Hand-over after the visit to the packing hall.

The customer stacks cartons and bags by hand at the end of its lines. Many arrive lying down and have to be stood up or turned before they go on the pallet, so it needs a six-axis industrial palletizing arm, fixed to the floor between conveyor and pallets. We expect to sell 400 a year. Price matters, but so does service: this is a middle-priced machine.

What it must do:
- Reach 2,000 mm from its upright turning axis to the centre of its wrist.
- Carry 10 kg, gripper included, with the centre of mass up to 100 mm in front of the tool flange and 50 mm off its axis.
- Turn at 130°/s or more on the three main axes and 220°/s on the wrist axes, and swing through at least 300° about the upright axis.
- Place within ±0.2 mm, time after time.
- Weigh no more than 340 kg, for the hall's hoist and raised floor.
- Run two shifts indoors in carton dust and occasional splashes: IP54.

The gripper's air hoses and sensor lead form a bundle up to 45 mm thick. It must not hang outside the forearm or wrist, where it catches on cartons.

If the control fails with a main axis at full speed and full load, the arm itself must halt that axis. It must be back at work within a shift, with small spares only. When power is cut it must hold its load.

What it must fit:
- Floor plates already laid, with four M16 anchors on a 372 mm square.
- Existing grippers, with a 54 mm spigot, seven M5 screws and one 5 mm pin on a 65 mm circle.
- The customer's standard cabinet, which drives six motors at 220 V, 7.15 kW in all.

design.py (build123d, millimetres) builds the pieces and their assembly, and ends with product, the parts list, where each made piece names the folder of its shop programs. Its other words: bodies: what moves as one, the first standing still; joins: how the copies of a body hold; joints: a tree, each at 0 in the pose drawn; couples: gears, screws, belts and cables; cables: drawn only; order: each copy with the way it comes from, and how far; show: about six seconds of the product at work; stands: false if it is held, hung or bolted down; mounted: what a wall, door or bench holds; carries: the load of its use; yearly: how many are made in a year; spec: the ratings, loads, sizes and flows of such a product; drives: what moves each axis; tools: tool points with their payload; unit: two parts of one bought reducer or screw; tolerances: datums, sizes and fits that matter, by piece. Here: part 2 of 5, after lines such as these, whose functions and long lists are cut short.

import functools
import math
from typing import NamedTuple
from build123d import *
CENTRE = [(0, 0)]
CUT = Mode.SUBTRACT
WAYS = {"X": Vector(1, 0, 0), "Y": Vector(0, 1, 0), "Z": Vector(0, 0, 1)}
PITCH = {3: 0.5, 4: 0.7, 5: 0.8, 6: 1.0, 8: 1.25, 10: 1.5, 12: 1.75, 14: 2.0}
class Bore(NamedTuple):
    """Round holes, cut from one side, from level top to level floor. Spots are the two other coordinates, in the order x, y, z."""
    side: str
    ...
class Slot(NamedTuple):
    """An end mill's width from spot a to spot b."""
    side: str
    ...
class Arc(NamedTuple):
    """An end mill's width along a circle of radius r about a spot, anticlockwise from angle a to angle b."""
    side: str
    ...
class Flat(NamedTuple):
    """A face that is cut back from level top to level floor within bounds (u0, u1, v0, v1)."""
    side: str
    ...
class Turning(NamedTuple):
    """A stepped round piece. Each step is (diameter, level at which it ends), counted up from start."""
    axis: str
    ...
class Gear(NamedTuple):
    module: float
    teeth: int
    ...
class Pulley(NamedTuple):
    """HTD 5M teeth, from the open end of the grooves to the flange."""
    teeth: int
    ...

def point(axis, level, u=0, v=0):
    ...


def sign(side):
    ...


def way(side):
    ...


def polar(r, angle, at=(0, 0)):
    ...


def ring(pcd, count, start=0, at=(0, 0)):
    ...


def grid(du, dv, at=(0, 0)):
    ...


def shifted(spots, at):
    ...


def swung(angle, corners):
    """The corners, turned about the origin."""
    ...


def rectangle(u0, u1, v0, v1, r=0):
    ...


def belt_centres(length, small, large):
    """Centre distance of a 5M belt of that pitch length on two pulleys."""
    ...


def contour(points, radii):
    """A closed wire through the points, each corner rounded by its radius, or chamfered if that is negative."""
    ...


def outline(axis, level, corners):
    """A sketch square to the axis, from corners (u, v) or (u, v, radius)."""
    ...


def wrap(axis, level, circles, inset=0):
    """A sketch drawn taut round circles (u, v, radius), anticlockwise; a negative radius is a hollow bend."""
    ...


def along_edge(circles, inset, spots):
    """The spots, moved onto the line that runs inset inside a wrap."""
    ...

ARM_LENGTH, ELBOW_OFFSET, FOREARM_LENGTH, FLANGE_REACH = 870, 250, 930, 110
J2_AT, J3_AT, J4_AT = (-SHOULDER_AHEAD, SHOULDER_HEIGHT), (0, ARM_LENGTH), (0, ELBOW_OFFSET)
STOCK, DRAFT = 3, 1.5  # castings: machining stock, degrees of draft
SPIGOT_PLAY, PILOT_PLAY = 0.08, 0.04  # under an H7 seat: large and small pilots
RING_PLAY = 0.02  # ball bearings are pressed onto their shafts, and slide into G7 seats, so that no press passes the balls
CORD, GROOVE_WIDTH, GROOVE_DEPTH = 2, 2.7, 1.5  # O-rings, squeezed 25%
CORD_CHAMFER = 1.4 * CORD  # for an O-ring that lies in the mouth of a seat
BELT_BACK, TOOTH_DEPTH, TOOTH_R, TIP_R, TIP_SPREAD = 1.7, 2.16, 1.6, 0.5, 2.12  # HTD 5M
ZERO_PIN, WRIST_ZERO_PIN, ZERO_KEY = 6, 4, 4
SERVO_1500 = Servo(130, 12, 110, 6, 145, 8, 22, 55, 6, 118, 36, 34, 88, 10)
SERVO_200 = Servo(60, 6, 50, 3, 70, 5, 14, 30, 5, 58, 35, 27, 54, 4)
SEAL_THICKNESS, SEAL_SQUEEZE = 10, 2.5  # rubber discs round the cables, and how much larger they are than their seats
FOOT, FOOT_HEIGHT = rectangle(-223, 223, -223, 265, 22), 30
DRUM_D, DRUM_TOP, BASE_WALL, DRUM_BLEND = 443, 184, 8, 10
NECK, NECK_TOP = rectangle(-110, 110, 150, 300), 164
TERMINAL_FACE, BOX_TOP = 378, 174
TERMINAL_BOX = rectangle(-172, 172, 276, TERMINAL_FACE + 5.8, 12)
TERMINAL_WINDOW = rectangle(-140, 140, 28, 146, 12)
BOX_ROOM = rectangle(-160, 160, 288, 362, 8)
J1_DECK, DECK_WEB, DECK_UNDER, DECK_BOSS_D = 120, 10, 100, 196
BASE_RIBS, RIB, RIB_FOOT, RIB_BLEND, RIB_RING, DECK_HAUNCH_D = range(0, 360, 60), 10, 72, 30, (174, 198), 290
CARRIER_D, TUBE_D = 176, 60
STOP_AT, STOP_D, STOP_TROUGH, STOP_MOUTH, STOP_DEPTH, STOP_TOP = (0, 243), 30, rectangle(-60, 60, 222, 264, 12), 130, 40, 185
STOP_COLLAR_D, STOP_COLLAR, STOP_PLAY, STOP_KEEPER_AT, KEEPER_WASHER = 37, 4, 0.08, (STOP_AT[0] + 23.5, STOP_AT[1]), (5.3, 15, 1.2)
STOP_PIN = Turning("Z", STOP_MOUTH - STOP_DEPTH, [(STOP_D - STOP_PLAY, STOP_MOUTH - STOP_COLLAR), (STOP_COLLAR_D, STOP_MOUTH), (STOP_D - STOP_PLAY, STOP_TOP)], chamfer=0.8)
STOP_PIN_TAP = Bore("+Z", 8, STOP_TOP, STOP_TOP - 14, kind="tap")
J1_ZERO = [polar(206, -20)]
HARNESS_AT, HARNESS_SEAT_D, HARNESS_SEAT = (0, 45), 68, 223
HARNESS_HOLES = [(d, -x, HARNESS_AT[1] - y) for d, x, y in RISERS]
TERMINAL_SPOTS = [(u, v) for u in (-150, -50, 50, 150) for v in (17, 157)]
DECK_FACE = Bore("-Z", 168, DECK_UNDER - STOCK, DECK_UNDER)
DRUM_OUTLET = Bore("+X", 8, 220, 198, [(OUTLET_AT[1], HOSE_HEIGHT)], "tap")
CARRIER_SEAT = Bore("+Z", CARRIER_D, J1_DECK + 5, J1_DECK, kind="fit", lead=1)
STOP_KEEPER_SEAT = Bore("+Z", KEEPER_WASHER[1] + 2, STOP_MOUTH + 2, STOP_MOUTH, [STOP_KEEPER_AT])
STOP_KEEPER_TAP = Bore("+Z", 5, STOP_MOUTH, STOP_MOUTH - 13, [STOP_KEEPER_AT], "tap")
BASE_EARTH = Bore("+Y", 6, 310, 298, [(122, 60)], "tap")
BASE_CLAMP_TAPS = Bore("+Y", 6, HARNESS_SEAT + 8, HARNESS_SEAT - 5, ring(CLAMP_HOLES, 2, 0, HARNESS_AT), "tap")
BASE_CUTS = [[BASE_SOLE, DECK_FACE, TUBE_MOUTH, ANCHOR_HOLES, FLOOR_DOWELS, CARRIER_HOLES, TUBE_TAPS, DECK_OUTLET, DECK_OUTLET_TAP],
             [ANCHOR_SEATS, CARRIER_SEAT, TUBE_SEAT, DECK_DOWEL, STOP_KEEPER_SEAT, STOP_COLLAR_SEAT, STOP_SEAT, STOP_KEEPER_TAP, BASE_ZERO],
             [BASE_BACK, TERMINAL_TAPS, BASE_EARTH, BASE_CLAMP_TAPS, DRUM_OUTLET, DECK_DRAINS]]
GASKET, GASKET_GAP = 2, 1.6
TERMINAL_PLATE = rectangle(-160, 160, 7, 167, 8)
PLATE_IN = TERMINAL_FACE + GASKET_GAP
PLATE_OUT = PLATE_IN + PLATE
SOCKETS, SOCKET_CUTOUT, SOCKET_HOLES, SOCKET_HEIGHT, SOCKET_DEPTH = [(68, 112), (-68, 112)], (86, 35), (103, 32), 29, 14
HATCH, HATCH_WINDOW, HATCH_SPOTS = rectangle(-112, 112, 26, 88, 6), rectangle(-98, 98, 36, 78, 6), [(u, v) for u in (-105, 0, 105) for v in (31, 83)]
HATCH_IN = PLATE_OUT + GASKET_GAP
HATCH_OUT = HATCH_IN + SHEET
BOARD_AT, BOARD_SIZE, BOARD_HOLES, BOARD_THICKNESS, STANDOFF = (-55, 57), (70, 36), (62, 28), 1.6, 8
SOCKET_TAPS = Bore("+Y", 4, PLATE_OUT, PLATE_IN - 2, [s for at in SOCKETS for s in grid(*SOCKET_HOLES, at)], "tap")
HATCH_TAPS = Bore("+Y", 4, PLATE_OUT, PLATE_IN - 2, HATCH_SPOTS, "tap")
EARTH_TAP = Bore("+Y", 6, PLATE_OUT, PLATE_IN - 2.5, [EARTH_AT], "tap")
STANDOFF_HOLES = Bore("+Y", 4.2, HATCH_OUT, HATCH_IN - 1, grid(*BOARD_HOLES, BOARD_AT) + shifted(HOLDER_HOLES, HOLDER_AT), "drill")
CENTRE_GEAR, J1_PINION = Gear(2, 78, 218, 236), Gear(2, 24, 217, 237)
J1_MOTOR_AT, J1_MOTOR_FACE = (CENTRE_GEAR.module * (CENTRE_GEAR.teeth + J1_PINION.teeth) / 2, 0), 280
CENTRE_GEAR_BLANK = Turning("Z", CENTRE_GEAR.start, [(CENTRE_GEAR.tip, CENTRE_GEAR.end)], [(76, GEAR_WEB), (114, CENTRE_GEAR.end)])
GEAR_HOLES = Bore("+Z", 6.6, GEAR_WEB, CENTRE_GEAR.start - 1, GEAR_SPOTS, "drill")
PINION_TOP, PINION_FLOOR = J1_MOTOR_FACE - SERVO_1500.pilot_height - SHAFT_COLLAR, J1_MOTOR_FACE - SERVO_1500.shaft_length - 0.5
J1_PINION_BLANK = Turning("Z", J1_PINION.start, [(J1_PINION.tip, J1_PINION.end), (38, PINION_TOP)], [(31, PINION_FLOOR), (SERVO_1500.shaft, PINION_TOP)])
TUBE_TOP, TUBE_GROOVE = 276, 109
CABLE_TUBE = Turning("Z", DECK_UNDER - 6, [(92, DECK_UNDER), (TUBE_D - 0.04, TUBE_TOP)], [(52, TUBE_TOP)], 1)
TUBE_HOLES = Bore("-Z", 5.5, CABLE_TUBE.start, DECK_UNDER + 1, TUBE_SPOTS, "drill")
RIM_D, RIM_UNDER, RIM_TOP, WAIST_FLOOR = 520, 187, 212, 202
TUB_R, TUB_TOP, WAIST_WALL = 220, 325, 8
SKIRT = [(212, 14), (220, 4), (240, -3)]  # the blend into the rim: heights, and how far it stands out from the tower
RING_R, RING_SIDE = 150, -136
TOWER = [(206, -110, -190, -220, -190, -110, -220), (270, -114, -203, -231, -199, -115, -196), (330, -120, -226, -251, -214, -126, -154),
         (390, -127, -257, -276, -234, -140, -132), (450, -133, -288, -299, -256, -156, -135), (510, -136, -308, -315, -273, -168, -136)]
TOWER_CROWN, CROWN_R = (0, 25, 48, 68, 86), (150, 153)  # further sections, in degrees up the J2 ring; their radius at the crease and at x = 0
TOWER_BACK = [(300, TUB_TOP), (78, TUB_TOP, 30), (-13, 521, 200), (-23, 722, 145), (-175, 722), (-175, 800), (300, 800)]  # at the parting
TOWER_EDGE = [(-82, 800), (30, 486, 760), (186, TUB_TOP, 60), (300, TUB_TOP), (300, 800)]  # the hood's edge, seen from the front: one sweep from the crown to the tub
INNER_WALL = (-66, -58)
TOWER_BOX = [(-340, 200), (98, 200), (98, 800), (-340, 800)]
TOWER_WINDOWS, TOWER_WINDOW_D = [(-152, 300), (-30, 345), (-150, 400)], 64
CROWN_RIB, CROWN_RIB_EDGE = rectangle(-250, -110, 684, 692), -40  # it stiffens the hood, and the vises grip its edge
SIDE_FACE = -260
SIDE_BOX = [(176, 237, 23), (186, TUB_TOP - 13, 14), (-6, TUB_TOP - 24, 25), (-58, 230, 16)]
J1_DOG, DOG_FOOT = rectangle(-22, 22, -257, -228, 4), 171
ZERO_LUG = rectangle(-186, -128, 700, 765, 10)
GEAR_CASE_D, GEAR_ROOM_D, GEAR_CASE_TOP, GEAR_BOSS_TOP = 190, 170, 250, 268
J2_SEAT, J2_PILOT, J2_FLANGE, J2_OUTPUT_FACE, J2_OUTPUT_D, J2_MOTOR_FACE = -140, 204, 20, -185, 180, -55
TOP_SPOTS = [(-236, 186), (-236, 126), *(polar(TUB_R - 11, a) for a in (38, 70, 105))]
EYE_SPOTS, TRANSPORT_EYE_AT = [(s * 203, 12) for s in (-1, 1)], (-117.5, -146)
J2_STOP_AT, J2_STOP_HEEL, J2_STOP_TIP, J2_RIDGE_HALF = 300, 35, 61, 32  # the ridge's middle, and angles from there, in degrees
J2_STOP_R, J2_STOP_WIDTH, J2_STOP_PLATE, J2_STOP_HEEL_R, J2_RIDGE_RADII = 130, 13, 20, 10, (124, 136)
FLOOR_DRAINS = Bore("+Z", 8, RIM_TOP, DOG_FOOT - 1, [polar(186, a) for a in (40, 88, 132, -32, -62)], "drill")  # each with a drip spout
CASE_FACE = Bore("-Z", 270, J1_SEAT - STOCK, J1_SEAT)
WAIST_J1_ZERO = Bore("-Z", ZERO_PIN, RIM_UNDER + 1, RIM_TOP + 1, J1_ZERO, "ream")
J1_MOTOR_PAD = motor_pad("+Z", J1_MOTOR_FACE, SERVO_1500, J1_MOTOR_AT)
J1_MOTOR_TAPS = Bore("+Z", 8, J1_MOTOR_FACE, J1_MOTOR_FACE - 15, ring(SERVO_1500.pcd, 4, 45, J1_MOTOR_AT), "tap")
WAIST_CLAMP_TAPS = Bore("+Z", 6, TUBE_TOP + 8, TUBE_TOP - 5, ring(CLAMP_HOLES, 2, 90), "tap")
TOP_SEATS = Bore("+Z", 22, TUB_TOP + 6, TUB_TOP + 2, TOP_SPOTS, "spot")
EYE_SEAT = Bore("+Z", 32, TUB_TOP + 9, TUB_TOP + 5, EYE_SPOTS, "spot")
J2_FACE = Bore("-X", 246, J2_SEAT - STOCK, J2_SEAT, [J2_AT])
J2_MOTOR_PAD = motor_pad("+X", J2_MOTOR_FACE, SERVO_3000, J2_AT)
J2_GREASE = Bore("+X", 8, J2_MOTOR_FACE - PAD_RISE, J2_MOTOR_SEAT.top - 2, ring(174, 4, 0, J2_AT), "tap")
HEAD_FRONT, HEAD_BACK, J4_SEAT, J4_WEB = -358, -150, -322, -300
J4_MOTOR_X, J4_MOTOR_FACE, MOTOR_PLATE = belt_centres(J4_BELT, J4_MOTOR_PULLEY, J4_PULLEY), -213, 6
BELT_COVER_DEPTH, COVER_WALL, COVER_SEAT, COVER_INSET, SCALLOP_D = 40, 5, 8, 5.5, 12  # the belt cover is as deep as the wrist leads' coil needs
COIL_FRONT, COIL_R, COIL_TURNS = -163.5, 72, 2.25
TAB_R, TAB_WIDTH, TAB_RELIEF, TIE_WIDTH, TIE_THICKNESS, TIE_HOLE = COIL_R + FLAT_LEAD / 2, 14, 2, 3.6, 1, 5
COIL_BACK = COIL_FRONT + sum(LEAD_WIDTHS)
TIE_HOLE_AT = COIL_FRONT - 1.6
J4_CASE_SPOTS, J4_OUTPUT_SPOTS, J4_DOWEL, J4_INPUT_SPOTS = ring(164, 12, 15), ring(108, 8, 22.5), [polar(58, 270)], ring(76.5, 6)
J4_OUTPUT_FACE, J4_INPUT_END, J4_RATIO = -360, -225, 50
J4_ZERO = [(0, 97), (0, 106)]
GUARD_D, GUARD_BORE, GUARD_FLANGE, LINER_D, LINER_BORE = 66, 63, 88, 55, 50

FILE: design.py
J4_PULLEY_SET = Bore("-Z", 4, -17.5, -7.5, [(0, J4_MOTOR_FACE + 10.5)], "tap")
# Both tubes turn with the forearm, so that the leads lie still between them. The guard tube's flange is screwed to the reducer's output, and centres the forearm
GUARD_TUBE = Turning("Y", J4_OUTPUT_FACE - 2, [(GUARD_FLANGE - PILOT_PLAY, J4_OUTPUT_FACE + 2), (GUARD_D, COIL_BACK)], [(GUARD_BORE, COIL_BACK)])
GUARD_TAPS = Bore("-Y", 3, J4_OUTPUT_FACE + 2, J4_OUTPUT_FACE + 10, ring(77, 4, 45), "tap")
GUARD_HOLES = Bore("-Y", 3.4, GUARD_TUBE.start, GUARD_TAPS.top + 0.5, GUARD_TAPS.spots, "drill")
GUARD_TIE_HOLE = Bore("+X", TIE_HOLE, GUARD_D / 2, GUARD_BORE / 2 - 1, [(TIE_HOLE_AT, 0)], "drill")
WINDOW_CORNERS = [(6, COIL_BACK + 7), (6, COIL_FRONT + 2), (-6, COIL_FRONT + 2), (-6, COIL_BACK + 7)]
GUARD_WINDOW = [Slot("-Z", 16, -GUARD_D / 2, 4.5 - GUARD_BORE / 2, a, b) for a, b in zip(WINDOW_CORNERS, WINDOW_CORNERS[1:])]  # the leads are laid in from its open end
# The liner is turned all over. It sits against a shoulder in the forearm's hub, on sealant and locked by a set screw, and its far end runs in a lip seal in the belt cover
LINER_START, LINER_END, LEAD_CIRCLE, LINER_SEAL = -433, HEAD_BACK + BELT_COVER_DEPTH + 3, (LINER_D + GUARD_BORE) / 4, (LINER_D, 65, 6)
LINER = Turning("Y", LINER_START, [(LINER_D - 0.1, (LINER_START + LINER_END) / 2), (LINER_D, LINER_END)], chamfer=1)
LINER_HOLE = Bore("-Z", 5.1, -LINER_D / 2, 1 - LINER_BORE / 2, [(0, LINER_START + 7)], "drill")
LINER_SEAL_SEAT = Bore("+Y", LINER_SEAL[1], HEAD_BACK + BELT_COVER_DEPTH, HEAD_BACK + BELT_COVER_DEPTH - LINER_SEAL[2], [J4_AT], "fit", 0.5)
LINER_GUIDE = Bore("+Y", LINER_D + 0.8, LINER_SEAL_SEAT.floor, LINER_SEAL_SEAT.floor - 3, [J4_AT])

# ================================================================ forearm and J5
FOREARM_BACK = FOREARM_LENGTH + J4_OUTPUT_FACE
BEAM_SIDE = [(0, 0, 62), (345, -170, -180), (500, 60, 90), (536, -10, 20), (495, 63, 57), (350, -332, 452)]
BEAM_FACE, FORK, TROUGH, BEAM_WALL, COVER_DEPTH = 96, 78, 60, 5.5, 26  # beams and bridge are tallest at x = 0, where the mould parts
TROUGH_ROOF, TROUGH_END, BRIDGE_FRONT = 32, 552, 290
FORK_TAPER = (135, 185)
# Sections of the neck: y, half width, z from and to, fullness
NECK_ROWS = [(FOREARM_BACK + 5.5, 100, -100, 100, 2), (542, 94, -96, 95, 2), (495, 90, -80, 88, 2.2), (445, 87, -46, 84, 2.7), (395, 85, -8, 84, 3.4), (350, 84, 34, 84, 4)]
HUB_D, HUB_FRONT, LEAD_ROOM_D, LEAD_ROOM_FLOOR = 88, 494, 78, 511  # round the liner
FOREARM_WASHER = (8.4, 15, 1.6)  # ISO 7092: 185 MPa on the casting at the screws' 18 kN
J5_ZERO = [(-52, 7)]
COVER_SPOTS = along_edge(BEAM_SIDE, COVER_INSET, [(-60, -9), (56, -42), (179, -19), (333, 10), (463, -20), (535, -30), (554, 14), (535, 100), (430, 120), (300, 115), (175, 92), (50, 68)])
WRIST_MOTOR_PULLEY, J5_PULLEY, J6_PULLEY, BELT_WIDTH = Pulley(18, 110, 99), Pulley(22, 99, 110), Pulley(54, 99, 110), 9
J5_BELT, J6_BELT, WRIST_MOTOR_Z, WRIST_MOTOR_FACE = 800, 1100, 72, 81
J5_MOTOR_AT, J6_MOTOR_AT = [(math.sqrt(belt_centres(b, WRIST_MOTOR_PULLEY, p) ** 2 - WRIST_MOTOR_Z ** 2), WRIST_MOTOR_Z) for b, p in ((J5_BELT, J5_PULLEY), (J6_BELT, J6_PULLEY))]
WRIST_PLATE, WRIST_PLATE_SPOTS = rectangle(-53, 53, -30, 30, 6), grid(86, 32)
J5_MOUNT_FACE, J5_MOUNT_SPOTS, J5_FIXED_SPOTS, J5_RING_SPOTS, J5_RATIO = 86, ring(90, 8, 22.5), ring(52, 8), ring(72, 8, 22.5), 80
SUPPORT_BEARING, SUPPORT_AT = (50, 65, 7), 77  # 6810
ACCESS_SPOTS, ACCESS_D = [s for s in J4_OUTPUT_SPOTS if s[1] > TROUGH_ROOF], 18

# The casting is screwed down by these holes in the inner walls, which are plugged afterwards
FOREARM_FIXTURE = [Bore(side, 8, sign(side) * (TROUGH + BEAM_WALL), sign(side) * (TROUGH - 1), [(205, 42), (262, 84), (470, 8)], "drill") for side in ("-X", "+X")]
FOREARM_FACE = Bore("+Y", 206, NECK_ROWS[0][0], FOREARM_BACK)
GUARD_SEAT = Bore("+Y", GUARD_FLANGE, FOREARM_BACK, FOREARM_BACK - 5.5, kind="fit", lead=0.3)
LINER_SEAT = Bore("+Y", LINER_D, LEAD_ROOM_FLOOR, FOREARM_LENGTH + LINER_START, kind="fit", lead=1.5)
LINER_WAY = Bore("+Y", LINER_BORE, LINER_SEAT.floor, HUB_FRONT - 1)
LINER_TAP = Bore("-Z", 5, -HUB_D / 2, 2 - LINER_D / 2, shifted(LINER_HOLE.spots, (0, FOREARM_LENGTH)), "tap")
FOREARM_J4_ZERO = Slot("+Y", ZERO_KEY, FOREARM_BACK, FOREARM_BACK - 5, *J4_ZERO)
FOREARM_HOLES = Bore("+Y", 10, FOREARM_BACK, TROUGH_END - 1, J4_OUTPUT_SPOTS, "drill")  # ISO 273 coarse
FOREARM_SEATS = Bore("-Y", 16, TROUGH_END, TROUGH_END + 2, J4_OUTPUT_SPOTS, "spot")  # back spot faces, cut through the holes
FOREARM_DOWEL = Bore("+Y", 8, FOREARM_BACK, FOREARM_BACK - 10, J4_DOWEL, "ream")
BEAM_FLATS = [Flat(side, sign(side) * (BEAM_FACE + STOCK), sign(side) * BEAM_FACE, (-66, 576, -66, 124)) for side in ("-X", "+X")]  # they run out over the hub
COVER_TAPS = [Bore(side, 4, sign(side) * BEAM_FACE, sign(side) * (BEAM_FACE - 9.5), COVER_SPOTS, "tap") for side in ("-X", "+X")]
PLATE_PADS = [Flat(side, sign(side) * (WRIST_MOTOR_FACE + STOCK), sign(side) * WRIST_MOTOR_FACE, (y - 61, y + 61, z - 31, z + 31), True) for side, (y, z) in (("-X", J5_MOTOR_AT), ("+X", J6_MOTOR_AT))]
PLATE_TAPS = [Bore(pad.side, 5, pad.floor, pad.floor - sign(pad.side) * 12, shifted(WRIST_PLATE_SPOTS, at), "tap") for pad, at in zip(PLATE_PADS, (J5_MOTOR_AT, J6_MOTOR_AT))]
J5_MOUNT_PAD = Bore("-X", 99, -J5_MOUNT_FACE - STOCK, -J5_MOUNT_FACE)
J5_MOUNT_SEAT = Bore("-X", 82, -J5_MOUNT_FACE, 1 - FORK, kind="fit", lead=0.5)
J5_MOUNT_TAPS = Bore("-X", 3, -J5_MOUNT_FACE, 1.5 - FORK, J5_MOUNT_SPOTS, "tap")
SUPPORT_SEAT = Bore("+X", SUPPORT_BEARING[1] + RING_PLAY, J5_MOUNT_FACE, FORK - 1, kind="fit", lead=0.5)
FOREARM_J5_ZERO = Bore("+X", WRIST_ZERO_PIN, J5_MOUNT_FACE, FORK - 1, J5_ZERO, "ream")  # plugged in service
FOREARM_CUTS = [[BEAM_FLATS[0], PLATE_PADS[0], J5_MOUNT_PAD, J5_MOUNT_SEAT, COVER_TAPS[0], PLATE_TAPS[0], J5_MOUNT_TAPS],
                [BEAM_FLATS[1], PLATE_PADS[1], SUPPORT_SEAT, COVER_TAPS[1], PLATE_TAPS[1], FOREARM_J5_ZERO],
                [FOREARM_FACE, GUARD_SEAT, LINER_SEAT, LINER_WAY, FOREARM_J4_ZERO, FOREARM_HOLES, FOREARM_DOWEL],
                [*FOREARM_FIXTURE, LINER_TAP, FOREARM_SEATS]]

# Size 17 strain-wave reducer and the belt drives
J5_FLOOR, J5_OUTPUT_D = -50, 80
J5_FIXED = Turning("X", -83, [(40 - PILOT_PLAY, -80), (62, -54)], [(8.1, -70.1), (46.1, -54)], 0.3)
J5_OUTPUT = Turning("X", -68, [(J5_OUTPUT_D - PILOT_PLAY, J5_FLOOR)], [(62.1, -53.9), (20, J5_FLOOR)], 0.3)
J5_INPUT = Turning("X", -112, [(8, -70), (46, -55)], chamfer=0.3)
J5_FIXED_TAPS = Bore("-X", 3, -80, -72, J5_FIXED_SPOTS, "tap")
J5_MOUNT = Turning("X", -J5_MOUNT_FACE - 5, [(97, -J5_MOUNT_FACE), (81.98, -80)], [(40, -80)])
J5_MOUNT_HOLES = Bore("-X", 3.6, J5_MOUNT.start, -79, J5_MOUNT_SPOTS + J5_FIXED_SPOTS, "drill")
WRIST_MOTOR_PULLEY_BLANK = Turning("X", 88, [(26, 97.5), (32, WRIST_MOTOR_PULLEY.end), (WRIST_MOTOR_PULLEY.tip, WRIST_MOTOR_PULLEY.start)], [(SERVO_200.shaft, WRIST_MOTOR_PULLEY.start)], 0.3)
WRIST_PULLEY_SET = Bore("-Z", 4, -13, -5, [(93, 0)], "tap")
J5_PULLEY_BLANK = Turning("X", J5_PULLEY.start, [(J5_PULLEY.tip, J5_PULLEY.end), (39, 112)], [(8, 112)], 0.3)
J5_PULLEY_SET, SHAFT_FLAT = Bore("+Z", 4, 17, 2, [(104.5, 0)], "tap"), 3.5
J6_PULLEY_BLANK = Turning("X", 98, [(24, J6_PULLEY.start), (J6_PULLEY.tip, J6_PULLEY.end), (90, 112)], [(10, 109.5), (30, 112)], 0.3)

# ================================================================ wrist and J6
WRIST_FACE, WRIST_D, WRIST_ROOF, WRIST_STOCK = -96, 146, -46, 5  # the stock takes the draft of the sole and of the near ear's face
WRIST_BODY = [(0, WRIST_FACE - WRIST_STOCK), (184, WRIST_FACE - WRIST_STOCK), (184, -80), (WRIST_D - 2, -68, 10), (WRIST_D - 6, WRIST_ROOF + 1, 16), (0, WRIST_ROOF + 1)]
NEAR_EAR, NEAR_EAR_X = [(0, 0, 53), (-50, 0, 40)], (-76, -36)  # body and ears are widest at z = 0, where the mould parts
FAR_EAR, FAR_EAR_X, FAR_EAR_EDGES = [(0, 0, 53), (-46, 0, 36)], (26, 75), (16, 9)  # the radii of its inner and outer edge
CORNER_SPOTS = grid(114, 114)
# The teeth of the J6 ring gear are induction-hardened, those of its pinion case-hardened, and the seats of both are then ground true to their pitch circles. The flanks stay as hobbed
# Ring, bearing and pinion run out 0.025 together, which swings the backlash by 0.018: an eccentric bush sets it just free at the tight place, so it is 0.02 at most, 1.6 minutes.
# The bought bevel pair is shimmed to 0.04, 1.3 minutes; the pinion's bearings are bonded, and shimmed to a light preload. J6 thus has under 3 minutes of play.
# The flanks bear 800 MPa at the rated 15 N m and 1,130 at the peak, of the 1,200 that the hard ring lasts
RING_GEAR, J6_PINION = Gear(1, 84, -69, -57, -0.4, 0.01), Gear(1, 12, -70, -55, 0.4, 0.01)
PINION_X = RING_GEAR.module * (RING_GEAR.teeth + J6_PINION.teeth) / 2
BEVEL_TEETH, BEVEL_FACE, BEVEL_BACKS, BEVEL_WASHER_SEAT, BEVEL_BACKLASH = (20, 30), 6, (24, 22), -8, 0.02  # module 1 stock pair
ECCENTRIC_D, THROW, SHIM = 27, 0.5, 0.5
SMALL_BEARING, CROSS_BEARING, CROSS_SEAL = (10, 22, 6), (12, 24, 6), (12, 22, 5)  # 6900, 6901, lip seal
ROLLER_RING, ROLLER_TOP = (55, 120, 15), -72  # crossed-roller ring with mounting holes
ROLLER_FOOT = ROLLER_TOP - ROLLER_RING[2]
ROLLER_RACE, ROLLER_SCREW_SEAT = 85, ROLLER_FOOT + 5.4
ROLLER_SPOTS, FLANGE_SPOTS, TRUNNION_SPOTS = ring(105, 8, 22.5), ring(65, 8, 22.5), ring(39, 4, 45)
SLEEVE_SEAL, FLANGE_SEAL, END_CAP = (55, 65, 6), (80, 95, 7), (35, 7)
PINION_BEARINGS, CROSS_BEARINGS = (J6_PINION.end, -BEVEL_BACKS[1] - SHIM - SMALL_BEARING[2]), (73, 83)
ECCENTRIC_TOP = PINION_BEARINGS[1] + SMALL_BEARING[2]
ECCENTRIC_MIDDLE = (J6_PINION.end + ECCENTRIC_TOP) / 2

WRIST_SOLE = Flat("-Y", WRIST_FACE - WRIST_STOCK, WRIST_FACE, (-80, 80, -80, 80))
ROLLER_SEAT = Bore("-Y", ROLLER_RING[1], WRIST_FACE, ROLLER_TOP, kind="fit", lead=CORD_CHAMFER)
RING_GEAR_ROOM = Bore("-Y", 90, ROLLER_TOP, -56)
SLEEVE_SEAL_SEAT = Bore("-Y", SLEEVE_SEAL[1], RING_GEAR_ROOM.floor, -49, kind="fit", lead=0.5)
SLEEVE_WAY = Bore("-Y", SLEEVE_SEAL[0] + 2, SLEEVE_SEAL_SEAT.floor, WRIST_ROOF + 5)  # it runs on into the far ear, 4 past the ring gear's sleeve
PINION_ROOM = Bore("-Y", 18, ROLLER_TOP, J6_PINION.end + 1, [(PINION_X, 0)])
ROLLER_TAPS = Bore("-Y", 5, ROLLER_TOP, ROLLER_TOP + 12, ROLLER_SPOTS, "tap")
CORNER_TAPS = Bore("-Y", 4, WRIST_FACE, WRIST_FACE + 11, CORNER_SPOTS, "tap")
CAP_FACE = Bore("+Y", END_CAP[0] + 3, FAR_EAR[0][2] + 1, 47, [(PINION_X, 0)])
CAP_SEAT = Bore("+Y", END_CAP[0], CAP_FACE.floor, 39, CAP_FACE.spots, "fit", 0.5)
BEVEL_ROOM = Bore("+Y", 33, CAP_SEAT.floor, -BEVEL_BACKS[1] - 1, [(PINION_X, 0)])
PINION_SEAT = Bore("+Y", ECCENTRIC_D, BEVEL_ROOM.floor, J6_PINION.end, [(PINION_X, -THROW)], "fit", 0.5)
# Two set screws bear on the bush's flat, one each side of its axis: they turn it either way, and lock it
ECCENTRIC_WELLS = Bore("-Z", 7, -58, -34, [(PINION_X + s * 4.5, ECCENTRIC_MIDDLE) for s in (-1, 1)], "spot")
ECCENTRIC_TAPS = Bore("-Z", 5, ECCENTRIC_WELLS.floor, -11, ECCENTRIC_WELLS.spots, "tap")
NEAR_EAR_FLAT = Flat("-X", NEAR_EAR_X[0] - WRIST_STOCK, NEAR_EAR_X[0], (-90, 60, -60, 60))
J5_OUTPUT_SEAT = Bore("-X", J5_OUTPUT_D, NEAR_EAR_X[0], J5_FLOOR, kind="fit", lead=0.5)
J5_OUTPUT_TAPS = Bore("-X", 4, J5_FLOOR, J5_FLOOR + 8.5, J5_RING_SPOTS, "tap")
TRUNNION_PAD = Bore("+X", 60, SUPPORT_AT + STOCK, SUPPORT_AT)
TRUNNION_SEAT = Bore("+X", 30, SUPPORT_AT, PINION_X + 6, kind="fit", lead=1, slope=30)
TRUNNION_TAPS = Bore("+X", 4, SUPPORT_AT, SUPPORT_AT - 11.5, TRUNNION_SPOTS, "tap")
WRIST_J5_ZERO = Bore("+X", WRIST_ZERO_PIN, FAR_EAR_X[1], FAR_EAR_X[1] - 6, J5_ZERO, "ream")
# Grease plugs, each sunk in a spot face: inlet and outlet of the ring gear's room, and the inlet under the bevel pair
GREASE_SEATS = [Bore(side, 10, sign(side) * top, sign(side) * floor, [at], "spot") for side, top, floor, at in (("+Z", 70, 60, (-28, -63)), ("-Z", 70, 60, (28, -63)), ("-Z", 54, 51, (PINION_X, 0)))]
WRIST_GREASE = [Bore(seat.side, 6, seat.floor, sign(seat.side) * end, seat.spots, "tap") for seat, end in zip(GREASE_SEATS, (30, 30, 14))]
WRIST_CUTS = [[WRIST_SOLE, ROLLER_SEAT, RING_GEAR_ROOM, SLEEVE_SEAL_SEAT, SLEEVE_WAY, PINION_ROOM, ROLLER_TAPS, CORNER_TAPS],
              [CAP_FACE, CAP_SEAT, BEVEL_ROOM, PINION_SEAT],
              [NEAR_EAR_FLAT, J5_OUTPUT_SEAT, J5_OUTPUT_TAPS],
              [TRUNNION_PAD, TRUNNION_SEAT, TRUNNION_TAPS, WRIST_J5_ZERO],
              [GREASE_SEATS[0], WRIST_GREASE[0]],
              [*GREASE_SEATS[1:], ECCENTRIC_WELLS, *WRIST_GREASE[1:], ECCENTRIC_TAPS]]

# The J6 train
CROSS_STACK = (CROSS_BEARINGS[0] - SHIM, CROSS_BEARINGS[1] + CROSS_BEARING[2] + SHIM)  # both bearings and their shims
TRUNNION_END, TRUNNION_GROOVE, SPIGOT_D = 91, 69, TRUNNION_SEAT.d - 0.02
TRUNNION = Turning("X", 67, [(SPIGOT_D, SUPPORT_AT), (SUPPORT_BEARING[0], SUPPORT_AT + SUPPORT_BEARING[2]), (54, TRUNNION_END)],
                   [(22, CROSS_STACK[0]), (CROSS_BEARING[1] + RING_PLAY, CROSS_STACK[1]), (TRUNNION_SEAT.d, TRUNNION_END)], 0.3)
TRUNNION_HOLES = Bore("+X", 4.5, TRUNNION_END, SUPPORT_AT - 1, TRUNNION_SPOTS, "drill")
RETAINER = Turning("X", CROSS_STACK[1], [(SPIGOT_D, TRUNNION_END), (52, TRUNNION_END + 2.5), (28, 97)], [(CROSS_SEAL[1], 95.5), (14, 97)], 0.3)
RETAINER_HOLES = Bore("+X", 4.5, RETAINER.outside[1][1], TRUNNION_END - 1, TRUNNION_SPOTS, "drill")
CROSS_SHIM, SHAFT_SHIM = (22, 23.9, SHIM), (10.1, 13.5, SHIM)
CROSS_END, BEVEL_BORE, KEYED_D = J6_PULLEY_BLANK.inside[0][1] - 0.5, 8, 10
CROSS_SHAFT = Turning("X", PINION_X + 11.5, [(BEVEL_BORE - 0.01, PINION_X + BEVEL_BACKS[0]), (CROSS_BEARING[0], CROSS_BEARINGS[0] + CROSS_BEARING[2]), (15, CROSS_BEARINGS[1]),
                                             (CROSS_BEARING[0], J6_PULLEY_BLANK.start - SHIM), (KEYED_D - 0.01, CROSS_END)], chamfer=0.3)
# At the flange's 30 N m the cross pin carries 0.7 kN of the 7 at which it shears, and the two keys bear 70 and 80 MPa
CROSS_TAP, CROSS_KEY = Bore("+X", 4, CROSS_END, CROSS_END - 9, kind="tap"), (3, 98, 108)
BEVEL_HUBS, CROSS_PIN = (16, 18), Bore("+Z", 3, BEVEL_BORE / 2, -BEVEL_BORE / 2 - 0.5, [(PINION_X + 20.5, 0)], "ream")
PINION_SHAFT = Turning("Y", J6_PINION.start, [(J6_PINION.tip, J6_PINION.end), (SMALL_BEARING[0], ECCENTRIC_TOP), (KEYED_D - 0.01, -8.5)], chamfer=0.3)
PINION_TAP, PINION_KEY = Bore("+Y", 3, -8.5, -16, kind="tap"), (3, -21.5, -9.5)
ECCENTRIC = Turning("Y", J6_PINION.end, [(ECCENTRIC_D - 0.02, ECCENTRIC_TOP)])
ECCENTRIC_BORE = Bore("+Y", 18, ECCENTRIC_TOP, ECCENTRIC.start - 0.5, [(0, THROW)])
ECCENTRIC_SEATS = [Bore(side, SMALL_BEARING[1] + RING_PLAY, end, end - sign(side) * SMALL_BEARING[2], [(0, THROW)], "fit", 0.3) for side, end in (("+Y", ECCENTRIC_TOP), ("-Y", ECCENTRIC.start))]
ECCENTRIC_FLAT = Slot("-Z", 8, -ECCENTRIC_D / 2, 2 - ECCENTRIC_D / 2, (-14, ECCENTRIC_MIDDLE), (14, ECCENTRIC_MIDDLE))
PINION_SPACER = Turning("Y", PINION_BEARINGS[0] + SMALL_BEARING[2], [(13.5, PINION_BEARINGS[1])], [(10.2, PINION_BEARINGS[1])], 0.2)
RING_GEAR_BLANK = Turning("Y", ROLLER_TOP - 5, [(ROLLER_RING[0], ROLLER_TOP), (76, RING_GEAR.start), (RING_GEAR.tip, RING_GEAR.end), (SLEEVE_SEAL[0], -45)], [(LINER_BORE, -45)])
# Ring gear and tool flange are screwed into the same eight M5 holes of the bearing's inner ring, one from each side
ROLLER_THREADS = Bore("-Y", 5, ROLLER_FOOT, ROLLER_TOP, FLANGE_SPOTS)
RING_GEAR_SEATS = Bore("+Y", 9, RING_GEAR.end, RING_GEAR.end - 5, FLANGE_SPOTS, "spot")
RING_GEAR_HOLES = Bore("+Y", 5.5, RING_GEAR_SEATS.floor, ROLLER_TOP - 1, FLANGE_SPOTS, "drill")

# Seal plate and tool flange: 50 mm clear bore, 54 H7 pilot, seven M5 and a 5 H7 dowel hole on a 65 mm circle
PLATE_FACE, PLATE_D, DISC_D = -103, 152, 114
SEAL_PLATE = Turning("Y", PLATE_FACE, [(184, WRIST_FACE), (ROLLER_RING[1] - 0.1, ROLLER_FOOT - 1)], [(DISC_D + 4, -98), (FLANGE_SEAL[1], -90), (FLANGE_SEAL[0] + 4, ROLLER_FOOT - 1)])
SEAL_PLATE_OUTLINE = [c for a in (45, 135, 225, 315) for c in ((*polar(80.6, a), 10), (*polar(0.5, a + 45), PLATE_D / 2 - 0.5))]
CORNER_SEATS = Bore("-Y", 8, PLATE_FACE, PLATE_FACE + 4, CORNER_SPOTS, "spot")
CORNER_HOLES = Bore("-Y", 4.5, CORNER_SEATS.floor, WRIST_FACE + 1, CORNER_SPOTS, "drill")
TOOL_FLANGE = Turning("Y", -FLANGE_REACH, [(78, PLATE_FACE), (DISC_D, -99), (FLANGE_SEAL[0], ROLLER_FOOT), (ROLLER_RING[0] - 0.02, ROLLER_FOOT + 5)], [(54, 4 - FLANGE_REACH), (LINER_BORE, ROLLER_FOOT + 5)])
FLANGE_SEATS = Bore("-Y", 9, -FLANGE_REACH, 6 - FLANGE_REACH, FLANGE_SPOTS, "spot")
FLANGE_HOLES = Bore("-Y", 5.5, FLANGE_SEATS.floor, ROLLER_FOOT + 1, FLANGE_SPOTS, "drill")
TOOL_TAPS = Bore("-Y", 5, -FLANGE_REACH, 9 - FLANGE_REACH, ring(65, 8, 90)[1:], "tap")
TOOL_DOWEL = Bore("-Y", 5, -FLANGE_REACH, 7 - FLANGE_REACH, ring(65, 8, 90)[:1], "ream")
PLATE_ZERO, FLANGE_ZERO = [Slot("-Y", ZERO_KEY, PLATE_FACE, PLATE_FACE + 2.5, (0, -DISC_D / 2 - 1), (0, -r)) for r in (66, 50)]


# ================================================================ features
def disc(axis, level, d, at=(0, 0)):
    return Face(Wire.make_circle(d / 2, Plane(point(axis, level, *at), z_dir=WAYS[axis[-1]])))


def squircle(axis, level, u0, u1, v0, v1, n, crest=None):
    """A smooth sketch that fills the bounds: n = 2 is an ellipse, 6 nearly a rectangle. It is tallest at u = crest, or midway."""
    crest = (u0 + u1) / 2 if crest is None else crest
    turns = [math.radians(15 * k + 97.5) for k in range(24)]
    reach = [(abs(math.cos(t)) ** n + abs(math.sin(t)) ** n) ** (-1 / n) for t in turns]
    points = [point(axis, level, crest + ((u1 if math.cos(t) > 0 else u0) - crest) * r * abs(math.cos(t)), (v0 + v1 + (v1 - v0) * r * math.sin(t)) / 2) for t, r in zip(turns, reach)]
    return Face(Wire([Edge.make_spline(points, periodic=True, parameters=list(range(25)))]))


def pad(sketch, axis, length, mode=Mode.ADD, taper=0):
    extrude(sketch, abs(length), dir=WAYS[axis[-1]] * math.copysign(1, length), taper=taper, mode=mode)

def block(axis, corners, a, b, mode=Mode.ADD, taper=0):
    """Extrudes an outline from level a to level b."""
    pad(outline(axis, a, corners), axis, b - a, mode, taper)


def slab(axis, circles, a, b, mode=Mode.ADD, inset=0, taper=0):
    """Extrudes a wrap of circles from level a to level b."""
    pad(wrap(axis, a, circles, inset), axis, b - a, mode, taper)


def boss(axis, d, a, b, spots=CENTRE, mode=Mode.ADD, taper=0):
    """Extrudes a circle at each spot from level a to level b."""
    pad([disc(axis, a, d, s) for s in spots], axis, b - a, mode, taper)


def half_section(axis, profile):
    return Face(contour([point(axis, c[1], c[0] / 2) for c in profile], [c[2] if len(c) > 2 else 0 for c in profile]))


def turn(axis, profile, at=(0, 0), mode=Mode.ADD):
    """Revolves a profile of (diameter, level) or (diameter, level, radius) about the axis."""
    revolve(half_section(axis, profile).moved(Pos(point(axis, 0, *at))), Axis(point(axis, 0, *at), WAYS[axis[-1]]), mode=mode)


def stepped_line(t, steps, outward):
    """The (diameter, level) corners of one side of a turning, its outer corners chamfered."""
    line, level = [], t.start
    for k, (d, end) in enumerate(steps):
        for at, neighbour, inward in ((level, k - 1, 1), (end, k + 1, -1)):
            drop = (d - steps[neighbour][0]) * outward / 2 if 0 <= neighbour < len(steps) else math.inf
            c = min(t.chamfer, drop / 2) if drop > 0.3 else 0
            line += [(d - 2 * c * outward, at), (d, at + c * inward)][::inward] if c else [(d, at)]
        level = end
    return line


def lathe(t):
    inside = stepped_line(t, t.inside, -1) if t.inside else [(0, t.start), (0, t.outside[-1][1])]
    turn(t.axis, stepped_line(t, t.outside, 1) + inside[::-1])


def tap_drill(d):
    return round(d - PITCH[d] + 0.001, 1)


def drilled_to(b):
    """The level to which the drill runs at full diameter."""
    return b.floor - sign(b.side) * {"tap": 2.5 * PITCH.get(b.d, 0), "ream": 1.5}.get(b.kind, 0)


def drill_size(b):
    return tap_drill(b.d) if b.kind == "tap" else round(b.d - 0.2, 2) if b.kind == "ream" else b.d


def hole_profile(b):
    s = sign(b.side)
    profile = [(0, b.top), (b.d + 2 * b.lead, b.top), *([(b.d, b.top - s * b.lead / math.tan(math.radians(b.slope)))] if b.lead else []), (b.d, b.floor)]
    if b.kind in ("tap", "ream"):
        profile += [(drill_size(b), b.floor), (drill_size(b), drilled_to(b))]
    tip = 0.182 * drill_size(b) if b.kind in ("tap", "ream", "drill") else 0
    return profile + [(0, drilled_to(b) - s * tip)]


def cutters(f):
    """What a feature takes away."""
    if isinstance(f, Flat):
        return [Solid.extrude(outline(f.side, f.floor, rectangle(*f.bounds)), way(f.side) * (abs(f.top - f.floor) + 1))]
    if isinstance(f, Slot):
        return [Solid.extrude(wrap(f.side, f.floor, [(*f.a, f.d / 2), (*f.b, f.d / 2)]), way(f.side) * (abs(f.top - f.floor) + 1))]
    if isinstance(f, Arc):
        ends = [polar(f.r, a, f.at) for a in (f.a, f.b)]
        rims = [[polar(f.r + s * f.d / 2, a, f.at) for a in (f.a, (f.a + f.b) / 2, f.b)] for s in (1, -1)]
        caps = [(rims[0][k], polar(f.d / 2, a, end), rims[1][k]) for k, a, end in zip((0, 2), (f.a - 90, f.b + 90), ends)]
        edges = [Edge.make_three_point_arc(*[point(f.side, f.floor, *s) for s in spots]) for spots in rims + caps]
        return [Solid.extrude(Face(Wire(edges)), way(f.side) * (abs(f.top - f.floor) + 1))]
    tool = Solid.revolve(half_section(f.side, hole_profile(f)), 360, Axis((0, 0, 0), WAYS[f.side[-1]]))
    return [tool.moved(Rot(f.swing, 0, 0) * Pos(point(f.side, 0, *s))) for s in f.spots]


def machine(*features):
    """Cuts faces and holes."""
    if features:
        add([tool for f in features for tool in cutters(f)], mode=CUT)


def half_tooth(g, r):
    """Half the angle that an involute tooth of 20 degrees takes at that radius."""
    def involute(a):
        return math.tan(a) - a

    pressure, pitch = math.radians(20), g.module * g.teeth / 2
    thick = g.module * (math.pi / 2 + 2 * g.shift * math.tan(pressure)) - g.backlash
    return math.degrees(thick / (2 * pitch) + involute(pressure) - involute(math.acos(min(pitch * math.cos(pressure) / r, 1))))


def gear_sketch(axis, level, g):
    """With a tooth on the first axis of the sketch."""
    radii = [g.tip / 2 - 2.25 * g.module * (1 - k / 6) for k in range(7)]
    half = [half_tooth(g, r) for r in radii]
    flanks = [[point(axis, level, *polar(r, 360 * k / g.teeth + s * h)) for r, h in zip(radii, half)][::-s] for k in range(g.teeth) for s in (-1, 1)]
    return Face(Wire([e for a, b in zip(flanks, flanks[1:] + flanks[:1]) for e in (Edge.make_spline(a), Edge.make_line(a[-1], b[0]))]))


def hob(axis, g):
    gaps = disc(axis, g.start, g.tip + 2) - gear_sketch(axis, g.start, g)
    pad(gaps.faces(), axis, g.end - g.start, CUT)


def groove_centres(p):
    """How far out on its middle line an HTD groove has the centre of its floor, and those of its two rounded tips."""
    return p.tip / 2 - TOOTH_DEPTH + TOOTH_R, math.sqrt((p.tip / 2 - 0.9 * TIP_R) ** 2 - TIP_SPREAD ** 2)


def groove_pulley(axis, p):
    floor, tip = groove_centres(p)
    flank = [(tip, -TIP_SPREAD, -TIP_R), (tip + TIP_R + 0.23, -TIP_SPREAD, 0.2)]
    groove = wrap(axis, p.start, [(floor, 0, TOOTH_R), *flank, *[(u, -v, r) for u, v, r in flank[::-1]]])
    pad([groove.rotate(Axis((0, 0, 0), WAYS[axis]), 360 * k / p.teeth) for k in range(p.teeth)], axis, p.end - p.start, CUT)


def key_height(bore, key):
    """From the axis to the top of a DIN 6885 keyway."""
    return bore / 2 + {2: 1.0, 3: 1.4, 5: 2.3, 6: 2.8, 8: 3.3}[key]


def keyway(axis, bore, key, a, b):
    block(axis, rectangle(0, key_height(bore, key), -key / 2, key / 2), a, b, CUT)


def ring_groove(axis, bore, face, into, at=(0, 0)):
    """A face groove for the O-ring of that bore."""
    mean, floor = bore + CORD, face + into * GROOVE_DEPTH
    turn(axis, [(mean - GROOVE_WIDTH, face), (mean + GROOVE_WIDTH, face), (mean + GROOVE_WIDTH, floor), (mean - GROOVE_WIDTH, floor)], at, CUT)


def rod_groove(axis, d, start):
    """A groove for an O-ring, round a spigot of that diameter."""
    floor, end = d - 2 * GROOVE_DEPTH, start + GROOVE_WIDTH
    turn(axis, [(floor, start), (d + 2, start), (d + 2, end), (floor, end)], mode=CUT)


def edges_at(part, axis, level):
    k = "XYZ".index(axis)
    return [e for e in part.edges() if all(abs(tuple(e @ t)[k] - level) < 1e-4 for t in (0, 0.3, 0.7))]


def rim_of(part, toward):
    """The edges round the faces that look that way."""
    faces = [f for f in part.faces() if f.normal_at().dot(toward) > 0.8]
    edges = [e for f in faces for e in f.edges()]
    return [e for e in edges if edges.count(e) == 1]


def raise_pad(f, depth, mode=Mode.ADD):
    """The cast pad under a motor."""
    u0, u1, v0, v1 = f.bounds
    block(f.side, rectangle(u0 + 2, u1 - 2, v0 + 2, v1 - 2, 14), f.floor - depth, f.top, mode)


def hollowed(shell, room):
    with BuildPart() as p:
        add(shell)
        add(room, mode=CUT)
    return p.part


def machined(casting, cuts):
    """A casting with its faces and holes, side after side."""
    with BuildPart() as p:
        add(casting)
        for features in cuts:
            machine(*features)
    return p.part


def piece(*steps):
    """A piece that is turned, then drilled."""
    with BuildPart() as p:
        lathe(steps[0])
        machine(*steps[1:])
    return p.part


# ================================================================ base
@functools.cache
def base_shell():
    """The base with its drafted outside, before the cores."""
    with BuildPart() as p:
        block("Z", FOOT, -STOCK, FOOT_HEIGHT, taper=DRAFT)
        fillet(edges_at(p, "Z", FOOT_HEIGHT), 3)
        land = p.faces().sort_by(Axis.Z)[-1]
        foot_d, top_d = (DRUM_D - 2 * (z + STOCK) * math.tan(math.radians(DRAFT)) for z in (FOOT_HEIGHT, DRUM_TOP))
        with BuildPart():
            turn("Z", [(0, FOOT_HEIGHT - 1), (DRUM_D + 3 * DRUM_BLEND, FOOT_HEIGHT - 1), (DRUM_D + 3 * DRUM_BLEND, FOOT_HEIGHT), (foot_d, FOOT_HEIGHT, DRUM_BLEND), (top_d, DRUM_TOP), (0, DRUM_TOP)])
            pad(land, "Z", DRUM_BLEND, Mode.INTERSECT, 10)
        boss("Z", DRUM_D, -STOCK, DRUM_TOP, taper=DRAFT)
        block("Z", NECK, -STOCK, NECK_TOP, taper=DRAFT)
        block("Z", TERMINAL_BOX, -STOCK, BOX_TOP, taper=DRAFT)
        fillet(edges_at(p, "Z", BOX_TOP), 4)
        block("Z", STOP_TROUGH, NECK_TOP, STOP_KEEPER_SEAT.top, CUT, 3)
        inside = DRUM_D - 2 * BASE_WALL - 2 * DRUM_TOP * math.tan(math.radians(DRAFT))
        turn("Z", [(0, DRUM_TOP), (inside, DRUM_TOP), (inside - 4, J1_DECK, -4), (DECK_BOSS_D + 4, J1_DECK), (DECK_BOSS_D, CARRIER_SEAT.top),
                   (CARRIER_D - 2 * STOCK, CARRIER_SEAT.top), (CARRIER_D - 3 * STOCK, J1_DECK + STOCK), (0, J1_DECK + STOCK)], mode=CUT)
        boss("Z", 16, DRUM_TOP, J1_DECK - 1, J1_ZERO, taper=-DRAFT)
    return p.part


@functools.cache
def base_room():
    """Under the ribbed deck, and the cable way from there to the terminal box."""
    inside, under = DRUM_D - 2 * BASE_WALL - 2, J1_DECK - DECK_WEB
    with BuildPart() as neck:
        block("Y", rectangle(-97, 97, 10, NECK_TOP - BASE_WALL, 8), 170, 300)
        boss("Z", DRUM_D - 2, 0, NECK_TOP, mode=CUT)
        boss("Y", HARNESS_SEAT_D + 16, 200, HARNESS_SEAT + 4, [HARNESS_AT], CUT)
        boss("Y", 16, 200, BASE_CLAMP_TAPS.top, BASE_CLAMP_TAPS.spots, CUT)
    with BuildPart() as room:
        turn("Z", [(0, -10), (inside, -10), (inside - 6, under, -4), (DECK_HAUNCH_D, under), (RIB_RING[1] + 2, DECK_UNDER + 2, -4), (RIB_RING[1], RIB_FOOT), (RIB_RING[0], RIB_FOOT),
                   (RIB_RING[0] - 2, DECK_FACE.top, -2), (TUBE_D - 2 * STOCK, DECK_FACE.top), (TUBE_D - 2 * STOCK, DRUM_TOP), (0, DRUM_TOP)])
        root = RIB_RING[1] / 2 - 0.1
        lean = math.degrees(math.asin((RIB / 2 + RIB_BLEND) / (root + RIB_BLEND)))
        half = [*swung(lean, [(root - 4, 2), (root, 2)]), (root / math.cos(math.radians(lean)) - RIB / 2 * math.tan(math.radians(lean)), RIB / 2, RIB_BLEND),
                (inside / 2 - 8, RIB / 2, 12), (inside / 2 + 2, RIB / 2 + 10)]
        for angle in BASE_RIBS:
            block("Z", swung(angle, half + [(c[0], -c[1], *c[2:]) for c in half[::-1]]), RIB_FOOT, under + 1, CUT)
        add(neck.part)
        turn("Y", [(0, 190), (HARNESS_SEAT_D, 190), (HARNESS_SEAT_D, HARNESS_SEAT), (HARNESS_SEAT_D - 5, HARNESS_SEAT), (HARNESS_SEAT_D - 5, 240), (0, 240)], HARNESS_AT)
        block("Z", BOX_ROOM, 8, BOX_TOP - BASE_WALL)
        block("Y", TERMINAL_WINDOW, 350, TERMINAL_FACE + 20)
        block("Z", rectangle(-68, 68, 212, 272, 16), STOP_MOUTH - BASE_WALL, NECK_TOP, CUT)
        slab("Z", [(*STOP_AT, 28), (STOP_AT[0], 222, 10)], STOP_PIN.start - 10, STOP_MOUTH, CUT)
        boss("Z", 16, STOP_KEEPER_TAP.floor - 8, STOP_MOUTH, [STOP_KEEPER_AT], CUT)
        boss("X", 20, DRUM_OUTLET.floor, DRUM_OUTLET.top - 2, DRUM_OUTLET.spots, CUT)
        boss("Y", 18, 280, BASE_EARTH.top, BASE_EARTH.spots, CUT)
    return room.part


@functools.cache
def base_casting():
    return hollowed(base_shell(), base_room())


def make_base():
    return machined(base_casting(), BASE_CUTS)


def socket_cutouts():
    w, h = SOCKET_CUTOUT
    return [rectangle(u - w / 2, u + w / 2, v - h / 2, v + h / 2, 2) for u, v in SOCKETS]


def make_harness_seal():
    with BuildPart() as p:
        boss("Y", HARNESS_SEAT_D + SEAL_SQUEEZE, HARNESS_SEAT, HARNESS_SEAT - SEAL_THICKNESS, [HARNESS_AT])
        for d, x, z in HARNESS_HOLES:
            boss("Y", d, HARNESS_SEAT, HARNESS_SEAT - SEAL_THICKNESS, [(x, z)], CUT)
    return p.part


def make_terminal_plate():
    with BuildPart() as p:
        block("Y", TERMINAL_PLATE, PLATE_IN, PLATE_OUT)
        for cutout in (*socket_cutouts(), HATCH_WINDOW):
            block("Y", cutout, PLATE_IN, PLATE_OUT, CUT)
        boss("Y", 5.5, PLATE_IN, PLATE_OUT, TERMINAL_SPOTS, CUT)
        machine(SOCKET_TAPS, HATCH_TAPS, EARTH_TAP)
    return p.part


def gasket(face, edge, window, d, spots):
    with BuildPart() as p:
        block("Y", edge, face, face + GASKET)
        block("Y", window, face, face + GASKET, CUT)
        boss("Y", d, face, face + GASKET, spots, CUT)
    return p.part


def make_terminal_gasket():
    return gasket(TERMINAL_FACE, TERMINAL_PLATE, TERMINAL_WINDOW, 5.5, TERMINAL_SPOTS)


def make_hatch_gasket():
    return gasket(PLATE_OUT, HATCH, HATCH_WINDOW, 4.5, HATCH_SPOTS)


def make_battery_hatch():
    with BuildPart() as p:
        block("Y", HATCH, HATCH_IN, HATCH_OUT)
        boss("Y", 4.5, HATCH_IN, HATCH_OUT, HATCH_SPOTS, CUT)
        machine(STANDOFF_HOLES)
    return p.part


def make_battery_board():
    w, h = BOARD_SIZE
    with BuildPart() as p:
        block("Z", rectangle(-w / 2, w / 2, -h / 2, h / 2), 0, BOARD_THICKNESS)
        boss("Z", 3.2, 0, BOARD_THICKNESS, grid(*BOARD_HOLES), CUT)
    return p.part


def make_cable_tube():
    with BuildPart() as p:
        lathe(CABLE_TUBE)
        rod_groove("Z", TUBE_D, TUBE_GROOVE)
        machine(TUBE_HOLES)
    return p.part


def make_stop_pin():
    return piece(STOP_PIN, STOP_PIN_TAP)


def make_centre_gear():
    with BuildPart() as p:
        lathe(CENTRE_GEAR_BLANK)
        machine(GEAR_HOLES)
        hob("Z", CENTRE_GEAR)
    return p.part


def make_j1_pinion():
    with BuildPart() as p:
        lathe(J1_PINION_BLANK)
        keyway("Z", SERVO_1500.shaft, SERVO_1500.key, J1_PINION.start, PINION_TOP)
        hob("Z", J1_PINION)
    return p.part


# ================================================================ waist
def tower_sections(wall=0, rows=TOWER):
    """The tower's sections, or those of its room: round at the foot, creased along the arm's side, curling over the J2 ring."""
    rows = [(z, cx + wall * (0.6 + 0.6 * (z > 380)), cy + wall, y0 + 1.1 * wall, y1 + wall, y2 + 0.6 * wall, sx + wall * 1.2) for z, cx, cy, y0, y1, y2, sx in rows]
    for angle in TOWER_CROWN:
        y, z = polar(CROWN_R[0] - wall, 180 - angle, J2_AT)
        front = J2_AT[0] - math.sqrt((CROWN_R[1] - wall) ** 2 - (z - J2_AT[1]) ** 2)
        rows.append((z, RING_SIDE + 1.2 * wall, y, front, front + 30, front * 0.58, RING_SIDE + 1.2 * wall))
    r = TUB_R - wall
    back = [polar(r, a) for a in (0, 30, 60, 90, 120, 150)]
    for z, cx, cy, y0, y1, y2, sx in rows:
        side = [back[3], (max(back[4][0], sx * 0.8), back[4][1]), (max(back[5][0], sx * 0.98), back[5][1]), (sx, 0), (sx + (cx - sx) * 0.27, cy * 0.58), (cx, cy)]
        front = [(0, y0), (r / 2, y1), (back[1][0], y2), *back[:4]]
        side, cheek, front = [[Vector(x, y, z) for x, y in line] for line in (side, [(cx, cy), (cx / 2, y0 + 2 if z < J2_AT[1] else (cy + y0) / 2), (0, y0)], front)]
        yield Face(Wire([Edge.make_spline(side, [Vector(-r / 2, 0), side[-1] - side[-2]], parameters=list(range(len(side))), scale=False), Edge.make_bezier(*cheek),
                         Edge.make_spline(front, [Vector(r / 2, 2), Vector(-r / 2, 0)], parameters=list(range(len(front))), scale=False)]))


@functools.cache
def tower(wall=0):
    with BuildPart() as p:
        loft(list(tower_sections(wall)))
    return p.part


def skirt():
    low, high = TOWER[:2]
    rows = [[a + (b - a) * (z - low[0]) / (high[0] - low[0]) for a, b in zip(low, high)] for z, _ in SKIRT]
    with BuildPart() as p:
        loft([next(tower_sections(-out, [row])) for row, (_, out) in zip(rows, SKIRT)])
    return p.part


def side_box(start, end, inset=0):
    """The box on the arm's side. Its walls and floor are drafted, and its roof is level."""
    def section(x):
        grow = (x - SIDE_FACE) * math.tan(math.radians(DRAFT))
        return wrap("X", x, [(y - grow * (y < 0), z - grow, r + grow) for y, z, r in SIDE_BOX], inset)

    with BuildPart() as p:
        loft([section(start), section(end)], ruled=True)
    return p.part


def sector(r0, r1, middle, half, at=(0, 0)):
    """The corners of a wedge that covers that part of a ring."""
    return [polar(r, middle + s * half, at) for r, s in ((r0 / 2, -1), (2 * r1, -1), (2 * r1, 0), (2 * r1, 1), (r0 / 2, 1))]


def cover_bosses(mode=Mode.ADD):
    boss("Z", 17, TUB_TOP - 16, TOP_SEATS.top - 1, TOP_SPOTS, mode)
    boss("Z", 28, TUB_TOP - 24, EYE_SEAT.top - 1, EYE_SPOTS, mode)


def gear_case(mode):
    """The floor, with the J1 gear case on it."""
    turn("Z", [(0, RIM_UNDER), (RIM_D, RIM_UNDER), (RIM_D, RIM_TOP), (GEAR_CASE_D, RIM_TOP, -4), (GEAR_CASE_D, GEAR_CASE_TOP, -5), (108, GEAR_CASE_TOP, -3), (104, GEAR_BOSS_TOP, -2), (0, GEAR_BOSS_TOP)], mode=mode)


@functools.cache
def waist_shell():
    """The waist with its drafted outside, before the cores."""
    with BuildPart() as ridge:
        turn("X", [(2 * r + s * grow, x) for r, s, ends in zip(J2_RIDGE_RADII, (-1, 1), (1, -1)) for grow, x in ((-0.5, J2_SEAT), (-2, J2_SEAT - J2_STOP_PLATE))[::ends]], J2_AT)
        block("X", sector(*J2_RIDGE_RADII, J2_STOP_AT, J2_RIDGE_HALF, J2_AT), J2_SEAT, J2_SEAT - J2_STOP_PLATE, Mode.INTERSECT, DRAFT)
    with BuildPart() as sill:
        boss("Z", RIM_D, WAIST_FLOOR, RIM_TOP + 4)
        block("X", rectangle(SIDE_BOX[3][0], SIDE_BOX[0][0], RIM_UNDER, TUB_TOP), SIDE_FACE, -TUB_R / 2, Mode.INTERSECT, -DRAFT)
    with BuildPart() as p:
        add(tower())
        block("X", TOWER_BACK, 0, -300, CUT, -DRAFT)
        block("X", TOWER_BACK, 0, 300, CUT)
        block("Y", TOWER_EDGE, -400, 300, CUT)
        block("X", CROWN_RIB, INNER_WALL[0], CROWN_RIB_EDGE)
        add([skirt(), side_box(SIDE_FACE, -70), sill.part])
        cover_bosses()
        turn("Z", [(0, CASE_FACE.top), (262, CASE_FACE.top), (268, WAIST_FLOOR - 5, -4), (340, WAIST_FLOOR), (RIM_D - 34, WAIST_FLOOR, -3), (RIM_D - 26, RIM_UNDER), (RIM_D, RIM_UNDER),
                   (RIM_D, RIM_TOP - 2, 5), (2 * TUB_R - 30, RIM_TOP + 7), (0, RIM_TOP + 7)])
        block("Z", J1_DOG, DOG_FOOT, WAIST_FLOOR + 2)
        boss("Z", 18, WAIST_FLOOR + 2, DOG_FOOT, FLOOR_DRAINS.spots)
        boss("Z", 16, WAIST_FLOOR + 2, WAIST_J1_ZERO.top, J1_ZERO)
        turn("X", [(0, J2_FACE.top), (2 * J2_RIDGE_RADII[1], J2_FACE.top), (2 * J2_RIDGE_RADII[1] + 1, RING_SIDE + 2), (287, RING_SIDE + 3), (288, -121), (0, -121)], J2_AT)
        add(ridge.part)
        block("X", ZERO_LUG, RING_SIDE + 3, -102, taper=-DRAFT)
    return p.part


@functools.cache
def tub_room():
    """Inside the tub and the hood, with the pads of both motors, and the windows of the tower's inner wall."""
    with BuildPart() as p:
        add(tower(WAIST_WALL))
        block("X", TOWER_BOX, -300, INNER_WALL[1], CUT)
        block("X", CROWN_RIB, INNER_WALL[0], CROWN_RIB_EDGE, CUT)
        boss("X", TOWER_WINDOW_D, INNER_WALL[0], INNER_WALL[1] + 1, TOWER_WINDOWS)
        gear_case(CUT)
        cover_bosses(CUT)
        boss("Z", 14, GEAR_BOSS_TOP - 4, WAIST_CLAMP_TAPS.top, WAIST_CLAMP_TAPS.spots, CUT)
        boss("Z", 78, RIM_TOP - 4, J1_MOTOR_FACE - 10, [J1_MOTOR_AT], CUT)
        boss("Z", 24, RIM_TOP - 4, J1_MOTOR_FACE - 10, J1_MOTOR_TAPS.spots, CUT)
        raise_pad(J1_MOTOR_PAD, 22, CUT)
        raise_pad(J2_MOTOR_PAD, 4, CUT)
        boss("X", 214, INNER_WALL[0], J2_GREASE.top, [J2_AT], CUT)
    return p.part
